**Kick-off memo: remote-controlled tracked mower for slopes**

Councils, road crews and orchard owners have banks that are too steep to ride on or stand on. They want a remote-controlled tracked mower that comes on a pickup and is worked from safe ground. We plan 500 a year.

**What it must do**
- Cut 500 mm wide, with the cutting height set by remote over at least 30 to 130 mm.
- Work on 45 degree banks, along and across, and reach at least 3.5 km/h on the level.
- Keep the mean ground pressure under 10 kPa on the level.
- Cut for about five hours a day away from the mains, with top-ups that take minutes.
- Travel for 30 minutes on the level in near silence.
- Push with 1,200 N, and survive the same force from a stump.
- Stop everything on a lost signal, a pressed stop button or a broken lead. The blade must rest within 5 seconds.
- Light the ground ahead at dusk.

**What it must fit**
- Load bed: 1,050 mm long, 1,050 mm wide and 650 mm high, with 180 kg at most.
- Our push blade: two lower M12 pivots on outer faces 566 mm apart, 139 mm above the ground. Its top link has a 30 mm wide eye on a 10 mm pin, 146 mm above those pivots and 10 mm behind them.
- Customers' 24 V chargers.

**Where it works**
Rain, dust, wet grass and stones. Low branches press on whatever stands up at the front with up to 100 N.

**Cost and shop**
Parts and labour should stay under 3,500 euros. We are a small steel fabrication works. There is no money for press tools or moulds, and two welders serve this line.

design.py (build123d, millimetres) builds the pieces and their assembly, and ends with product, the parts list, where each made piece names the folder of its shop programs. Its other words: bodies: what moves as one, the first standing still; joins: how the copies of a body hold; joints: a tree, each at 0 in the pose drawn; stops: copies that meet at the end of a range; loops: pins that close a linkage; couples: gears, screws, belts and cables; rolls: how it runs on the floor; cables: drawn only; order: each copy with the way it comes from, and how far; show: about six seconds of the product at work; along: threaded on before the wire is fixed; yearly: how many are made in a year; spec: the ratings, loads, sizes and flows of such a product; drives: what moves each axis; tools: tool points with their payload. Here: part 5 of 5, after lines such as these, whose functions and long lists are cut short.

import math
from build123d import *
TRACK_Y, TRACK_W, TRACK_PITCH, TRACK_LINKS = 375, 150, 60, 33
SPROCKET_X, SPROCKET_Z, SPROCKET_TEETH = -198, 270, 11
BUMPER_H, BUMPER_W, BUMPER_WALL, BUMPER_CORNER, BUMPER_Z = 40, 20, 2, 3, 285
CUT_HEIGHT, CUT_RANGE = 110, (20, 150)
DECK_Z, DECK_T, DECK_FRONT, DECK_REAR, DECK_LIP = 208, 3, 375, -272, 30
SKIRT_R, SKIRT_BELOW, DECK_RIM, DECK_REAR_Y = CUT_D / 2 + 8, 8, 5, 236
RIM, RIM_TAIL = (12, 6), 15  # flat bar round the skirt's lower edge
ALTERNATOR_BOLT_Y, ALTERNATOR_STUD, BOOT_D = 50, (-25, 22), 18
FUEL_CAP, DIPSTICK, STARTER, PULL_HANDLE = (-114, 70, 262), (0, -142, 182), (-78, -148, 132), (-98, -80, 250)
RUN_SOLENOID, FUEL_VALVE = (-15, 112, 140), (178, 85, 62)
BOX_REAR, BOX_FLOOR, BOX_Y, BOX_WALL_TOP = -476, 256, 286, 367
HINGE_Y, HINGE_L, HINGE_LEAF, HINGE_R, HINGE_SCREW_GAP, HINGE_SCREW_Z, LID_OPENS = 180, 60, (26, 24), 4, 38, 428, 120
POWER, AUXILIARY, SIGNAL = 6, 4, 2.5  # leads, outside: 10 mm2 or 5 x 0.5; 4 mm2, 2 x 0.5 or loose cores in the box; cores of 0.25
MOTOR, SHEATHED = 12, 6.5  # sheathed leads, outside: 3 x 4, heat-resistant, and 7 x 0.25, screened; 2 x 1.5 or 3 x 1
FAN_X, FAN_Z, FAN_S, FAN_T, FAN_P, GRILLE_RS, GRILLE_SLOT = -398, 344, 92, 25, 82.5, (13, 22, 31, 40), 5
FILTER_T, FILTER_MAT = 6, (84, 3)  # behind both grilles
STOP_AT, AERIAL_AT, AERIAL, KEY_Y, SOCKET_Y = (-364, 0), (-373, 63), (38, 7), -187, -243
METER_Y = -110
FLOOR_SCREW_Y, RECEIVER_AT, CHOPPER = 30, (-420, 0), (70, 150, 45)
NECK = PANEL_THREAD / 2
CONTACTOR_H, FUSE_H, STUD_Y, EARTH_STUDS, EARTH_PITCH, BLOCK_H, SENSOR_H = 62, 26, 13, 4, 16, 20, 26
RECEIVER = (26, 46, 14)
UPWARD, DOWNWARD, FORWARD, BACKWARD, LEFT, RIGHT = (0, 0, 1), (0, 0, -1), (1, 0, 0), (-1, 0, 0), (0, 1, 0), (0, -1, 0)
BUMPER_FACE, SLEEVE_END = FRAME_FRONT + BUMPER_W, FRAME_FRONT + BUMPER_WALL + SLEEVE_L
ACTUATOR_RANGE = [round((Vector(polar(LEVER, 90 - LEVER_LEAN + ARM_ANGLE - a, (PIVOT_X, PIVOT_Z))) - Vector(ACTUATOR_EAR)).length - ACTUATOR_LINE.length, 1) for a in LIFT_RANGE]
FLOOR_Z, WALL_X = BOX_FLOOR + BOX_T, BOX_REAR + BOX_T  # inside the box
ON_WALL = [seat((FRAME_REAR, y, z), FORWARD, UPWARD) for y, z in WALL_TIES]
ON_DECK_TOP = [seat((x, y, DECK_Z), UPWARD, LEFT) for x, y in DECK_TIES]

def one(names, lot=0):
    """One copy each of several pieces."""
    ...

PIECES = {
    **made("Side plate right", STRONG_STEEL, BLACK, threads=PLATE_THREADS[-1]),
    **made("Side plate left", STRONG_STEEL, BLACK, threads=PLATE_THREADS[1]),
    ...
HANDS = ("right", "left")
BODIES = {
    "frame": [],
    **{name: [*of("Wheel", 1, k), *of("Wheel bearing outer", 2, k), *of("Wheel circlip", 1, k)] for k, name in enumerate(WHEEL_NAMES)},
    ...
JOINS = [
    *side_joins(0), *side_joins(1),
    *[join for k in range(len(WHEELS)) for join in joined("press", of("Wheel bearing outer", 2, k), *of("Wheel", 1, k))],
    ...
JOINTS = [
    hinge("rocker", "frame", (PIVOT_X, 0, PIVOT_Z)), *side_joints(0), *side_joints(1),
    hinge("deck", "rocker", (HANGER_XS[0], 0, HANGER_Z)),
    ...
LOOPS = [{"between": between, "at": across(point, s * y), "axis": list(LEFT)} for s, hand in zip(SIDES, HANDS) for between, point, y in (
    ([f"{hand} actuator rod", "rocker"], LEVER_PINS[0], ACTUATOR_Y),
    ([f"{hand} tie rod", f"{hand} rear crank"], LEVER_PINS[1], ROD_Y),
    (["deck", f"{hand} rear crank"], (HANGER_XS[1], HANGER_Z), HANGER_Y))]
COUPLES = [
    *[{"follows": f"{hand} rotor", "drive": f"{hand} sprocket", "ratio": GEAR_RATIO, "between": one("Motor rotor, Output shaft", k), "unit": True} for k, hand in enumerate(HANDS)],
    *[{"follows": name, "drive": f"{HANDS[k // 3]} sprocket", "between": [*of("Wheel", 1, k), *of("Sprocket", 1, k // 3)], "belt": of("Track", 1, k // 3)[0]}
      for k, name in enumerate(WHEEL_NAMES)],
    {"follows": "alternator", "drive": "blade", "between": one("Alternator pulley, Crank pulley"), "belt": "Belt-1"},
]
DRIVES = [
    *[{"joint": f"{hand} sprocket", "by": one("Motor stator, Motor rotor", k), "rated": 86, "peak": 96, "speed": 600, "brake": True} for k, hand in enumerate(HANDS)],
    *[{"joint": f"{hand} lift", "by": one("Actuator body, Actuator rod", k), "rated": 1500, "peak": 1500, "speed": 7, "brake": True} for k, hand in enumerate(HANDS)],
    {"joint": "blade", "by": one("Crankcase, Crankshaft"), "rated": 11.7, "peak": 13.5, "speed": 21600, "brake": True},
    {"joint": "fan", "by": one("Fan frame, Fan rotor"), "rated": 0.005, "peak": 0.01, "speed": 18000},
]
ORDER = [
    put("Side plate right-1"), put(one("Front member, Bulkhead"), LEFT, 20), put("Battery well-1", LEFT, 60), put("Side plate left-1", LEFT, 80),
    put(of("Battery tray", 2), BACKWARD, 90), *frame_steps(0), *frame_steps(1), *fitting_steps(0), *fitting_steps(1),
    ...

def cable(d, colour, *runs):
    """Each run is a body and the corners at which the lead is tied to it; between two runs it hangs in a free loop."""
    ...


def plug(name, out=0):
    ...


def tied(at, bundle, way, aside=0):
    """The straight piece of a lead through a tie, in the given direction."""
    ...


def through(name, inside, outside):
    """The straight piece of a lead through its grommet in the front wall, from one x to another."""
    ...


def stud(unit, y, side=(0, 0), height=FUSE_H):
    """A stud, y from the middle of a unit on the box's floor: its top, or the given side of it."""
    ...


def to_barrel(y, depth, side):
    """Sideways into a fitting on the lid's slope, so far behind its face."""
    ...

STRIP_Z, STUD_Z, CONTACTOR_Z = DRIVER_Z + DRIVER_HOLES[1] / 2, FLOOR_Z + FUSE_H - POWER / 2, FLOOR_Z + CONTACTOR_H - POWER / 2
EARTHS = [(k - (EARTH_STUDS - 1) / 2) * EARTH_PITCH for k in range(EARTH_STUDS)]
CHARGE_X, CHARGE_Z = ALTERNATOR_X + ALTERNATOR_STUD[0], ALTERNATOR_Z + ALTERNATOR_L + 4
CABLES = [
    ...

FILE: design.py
    cable(POWER, "black", ("deck", (CHARGE_X + 6, ALTERNATOR_STUD[1], CHARGE_Z), (-91, ALTERNATOR_STUD[1], CHARGE_Z))),
    cable(POWER, "red", ("frame", stud("deck fuse", STUD_Y), *through("starter", -345, -284), (-287, -131, 310), *tied(ON_WALL[2], POWER, RIGHT),
                         (-304, -234, 308), (-252, -234, 306), (-252, -205, 298)),
          ("deck", (-265, -168, 242), (-265, -168, 216), *tied(ON_DECK_TOP[0], POWER, FORWARD), (-112, -166, 216), (-116, -156, DECK_Z + STARTER[2] + 8), (STARTER[0] - 11, STARTER[1] - 2, DECK_Z + STARTER[2] + 8))),
    cable(POWER, "red", ("frame", stud("deck fuse", STUD_Y, FORWARD), (-333, -88, STUD_Z), (-333, 90, STUD_Z))),
    cable(POWER, "black", ("frame", stud("earth bar", EARTHS[3], LEFT), (-385, 90, STUD_Z))),

    # the engine's start and run leads, with their own return
    cable(SHEATHED, "black", ("frame", plug("engine"), plug("engine", 35), *through("engine", -390, -288), (-288, -35, 295), *tied(ON_WALL[3], SHEATHED, RIGHT),
                              (-307, -174, 285), (-264, -174, 298), (-264, -151, 298)),
          ("deck", (-265, -134, 240), (-265, -134, 216.5), tied(ON_DECK_TOP[1], SHEATHED, FORWARD)[1], (-120, -142, 216), (-120, STARTER[1], 305), (STARTER[0] - 19, STARTER[1], 305))),
    cable(AUXILIARY, "black", ("deck", (STARTER[0] - 19, STARTER[1], 325), (-112, STARTER[1], 325), (-112, -70, 348), (-106, 60, 348), (-70, 112, 348), (RUN_SOLENOID[0] - 28, 112, 348))),
    cable(AUXILIARY, "black", ("deck", (RUN_SOLENOID[0] + 28, 120, 342), (35, 120, 342), (85, 85, 285), (FUEL_VALVE[0] - 10, 85, 285))),

    # fuse block and board
    cable(AUXILIARY, "red", ("frame", stud("contactor", -STUD_Y, BACKWARD, CONTACTOR_H), (-426, -132, 310), stud("fuse block", -19, height=BLOCK_H))),
    cable(AUXILIARY, "red", ("frame", stud("main fuse", -STUD_Y, BACKWARD), (-404, -52, STUD_Z), (-421, -72, 272), (-421, -89, 272))),
    cable(AUXILIARY, "black", ("frame", stud("earth bar", EARTHS[0], BACKWARD), (-406, 22, 284), (-412, -30, 290), (-424, -93, 295), stud("fuse block", 20, height=BLOCK_H))),
    cable(AUXILIARY, "black", ("frame", (-431, -89, 272), (-431, -40, 281), plug("supply"))),
    cable(AUXILIARY, "black", ("frame", plug("contactor"), plug("contactor", 35), (-426, -10, 306), (-400, -55, 306), (-396, -94, 298))),
    cable(SIGNAL, "grey", ("frame", plug("receiver"), plug("receiver", 10), (-443, 0, 265), (RECEIVER_AT[0] - RECEIVER[0] / 2, 0, 265))),
    cable(SIGNAL, "grey", ("frame", plug("inclinometer"), plug("inclinometer", 12), (-436, 88, 276))),
    cable(SIGNAL, "black", ("frame", plug("fan"), plug("fan", 20), (-434, -160, 290), (-428, -235, 306), (-428, FILTER_T + FAN_T - BOX_Y, 306))),

    # to the lid, each in a long loop beside the hinge: stop loop and voltmeter, charge socket, aerial
    cable(POWER, "black", ("frame", plug("lid"), plug("lid", 35), (-392, 40, 385), (-358, 50, 418), (-358, 80, 420)),
          ("lid", (-345, 190, 428), (-345, 225, 432), (-400, 225, 438), (-400, 55, 438), (-400, 10, 412), (STOP_AT[0] - 9.8, 10, 412))),
    cable(AUXILIARY, "black", ("lid", (STOP_AT[0] - 9.8, -10, 412), (-400, -10, 412), (-402, -50, 438), (-402, -145, 438), *to_barrel(KEY_Y, 25, 1))),
    cable(SIGNAL, "grey", ("lid", to_barrel(KEY_Y, 40, 1)[1], to_barrel(METER_Y, 40, -1)[1])),
    cable(AUXILIARY, "black", ("frame", stud("fuse block", 5, height=BLOCK_H), (-426, -108, 300), (-432, -78, 345), (-385, -70, 385), (-358, -85, 418), (-358, -110, 420)),
          ("lid", (-345, -185, 428), (-345, -213, 430), (-400, -213, 436), *to_barrel(SOCKET_Y, 36, 1))),
    cable(SIGNAL, "grey", ("frame", (RECEIVER_AT[0], -15, FLOOR_Z + RECEIVER[2]), (-420, -15, 282), (-436, -8, 310), (-436, -8, 350), (-375, -60, 400), (-350, -60, 420), (-344, -42, 424)),
          ("lid", (-342, 10, 430), (-342, 40, 432), (-345, AERIAL_AT[1], 434), (AERIAL_AT[0] + NECK, AERIAL_AT[1], 434))),
]

product = {
    "name": "Radio-controlled tracked slope mower",
    "yearly": 500,
    "pieces": PIECES, "bodies": BODIES, "joins": JOINS, "joints": JOINTS, "loops": LOOPS, "couples": COUPLES, "drives": DRIVES,
    "stops": [{"joint": "lid", "at": LID_OPENS, "between": one("Hinge lid leaf, Hinge box leaf")}],
    "tools": [{"on": "Blade-1", "at": [0, 0, CUT_HEIGHT], "payload_kg": 0}],
    "rolls": {"along": list(FORWARD), "wheels": []},
    "cables": CABLES, "order": ORDER,
    "show": [
        {"move": {"right lift": ACTUATOR_RANGE[0], "blade": 720}, "seconds": 1.5},
        {"light": True, "move": {"right sprocket": 360, "left sprocket": 360, "roll": SPROCKET_TEETH * TRACK_PITCH, "blade": 3600, "fan": 1440}, "seconds": 3, "steady": True},
        {"move": {"right lift": ACTUATOR_RANGE[1], "blade": 4320}, "seconds": 1.5}],
    "spec": {"size": [942, 913, 506], "grams": 159000, "volts": 24,
             "loads": [*[{"joint": f"{hand} sprocket", "newton_metres": 96} for hand in HANDS], {"joint": "blade", "newton_metres": 13.5},
                       {"on": "Bumper-1", "newtons": 1200, "way": list(BACKWARD), "at": [BUMPER_FACE, 0, BUMPER_Z]},  # both tracks pushing
                       {"on": "Skirt rim-1", "newtons": 1200, "way": list(FORWARD), "at": [-SKIRT_R - DECK_T - RIM[0], 0, CUT_HEIGHT - SKIRT_BELOW + RIM[1] / 2]}]},
}
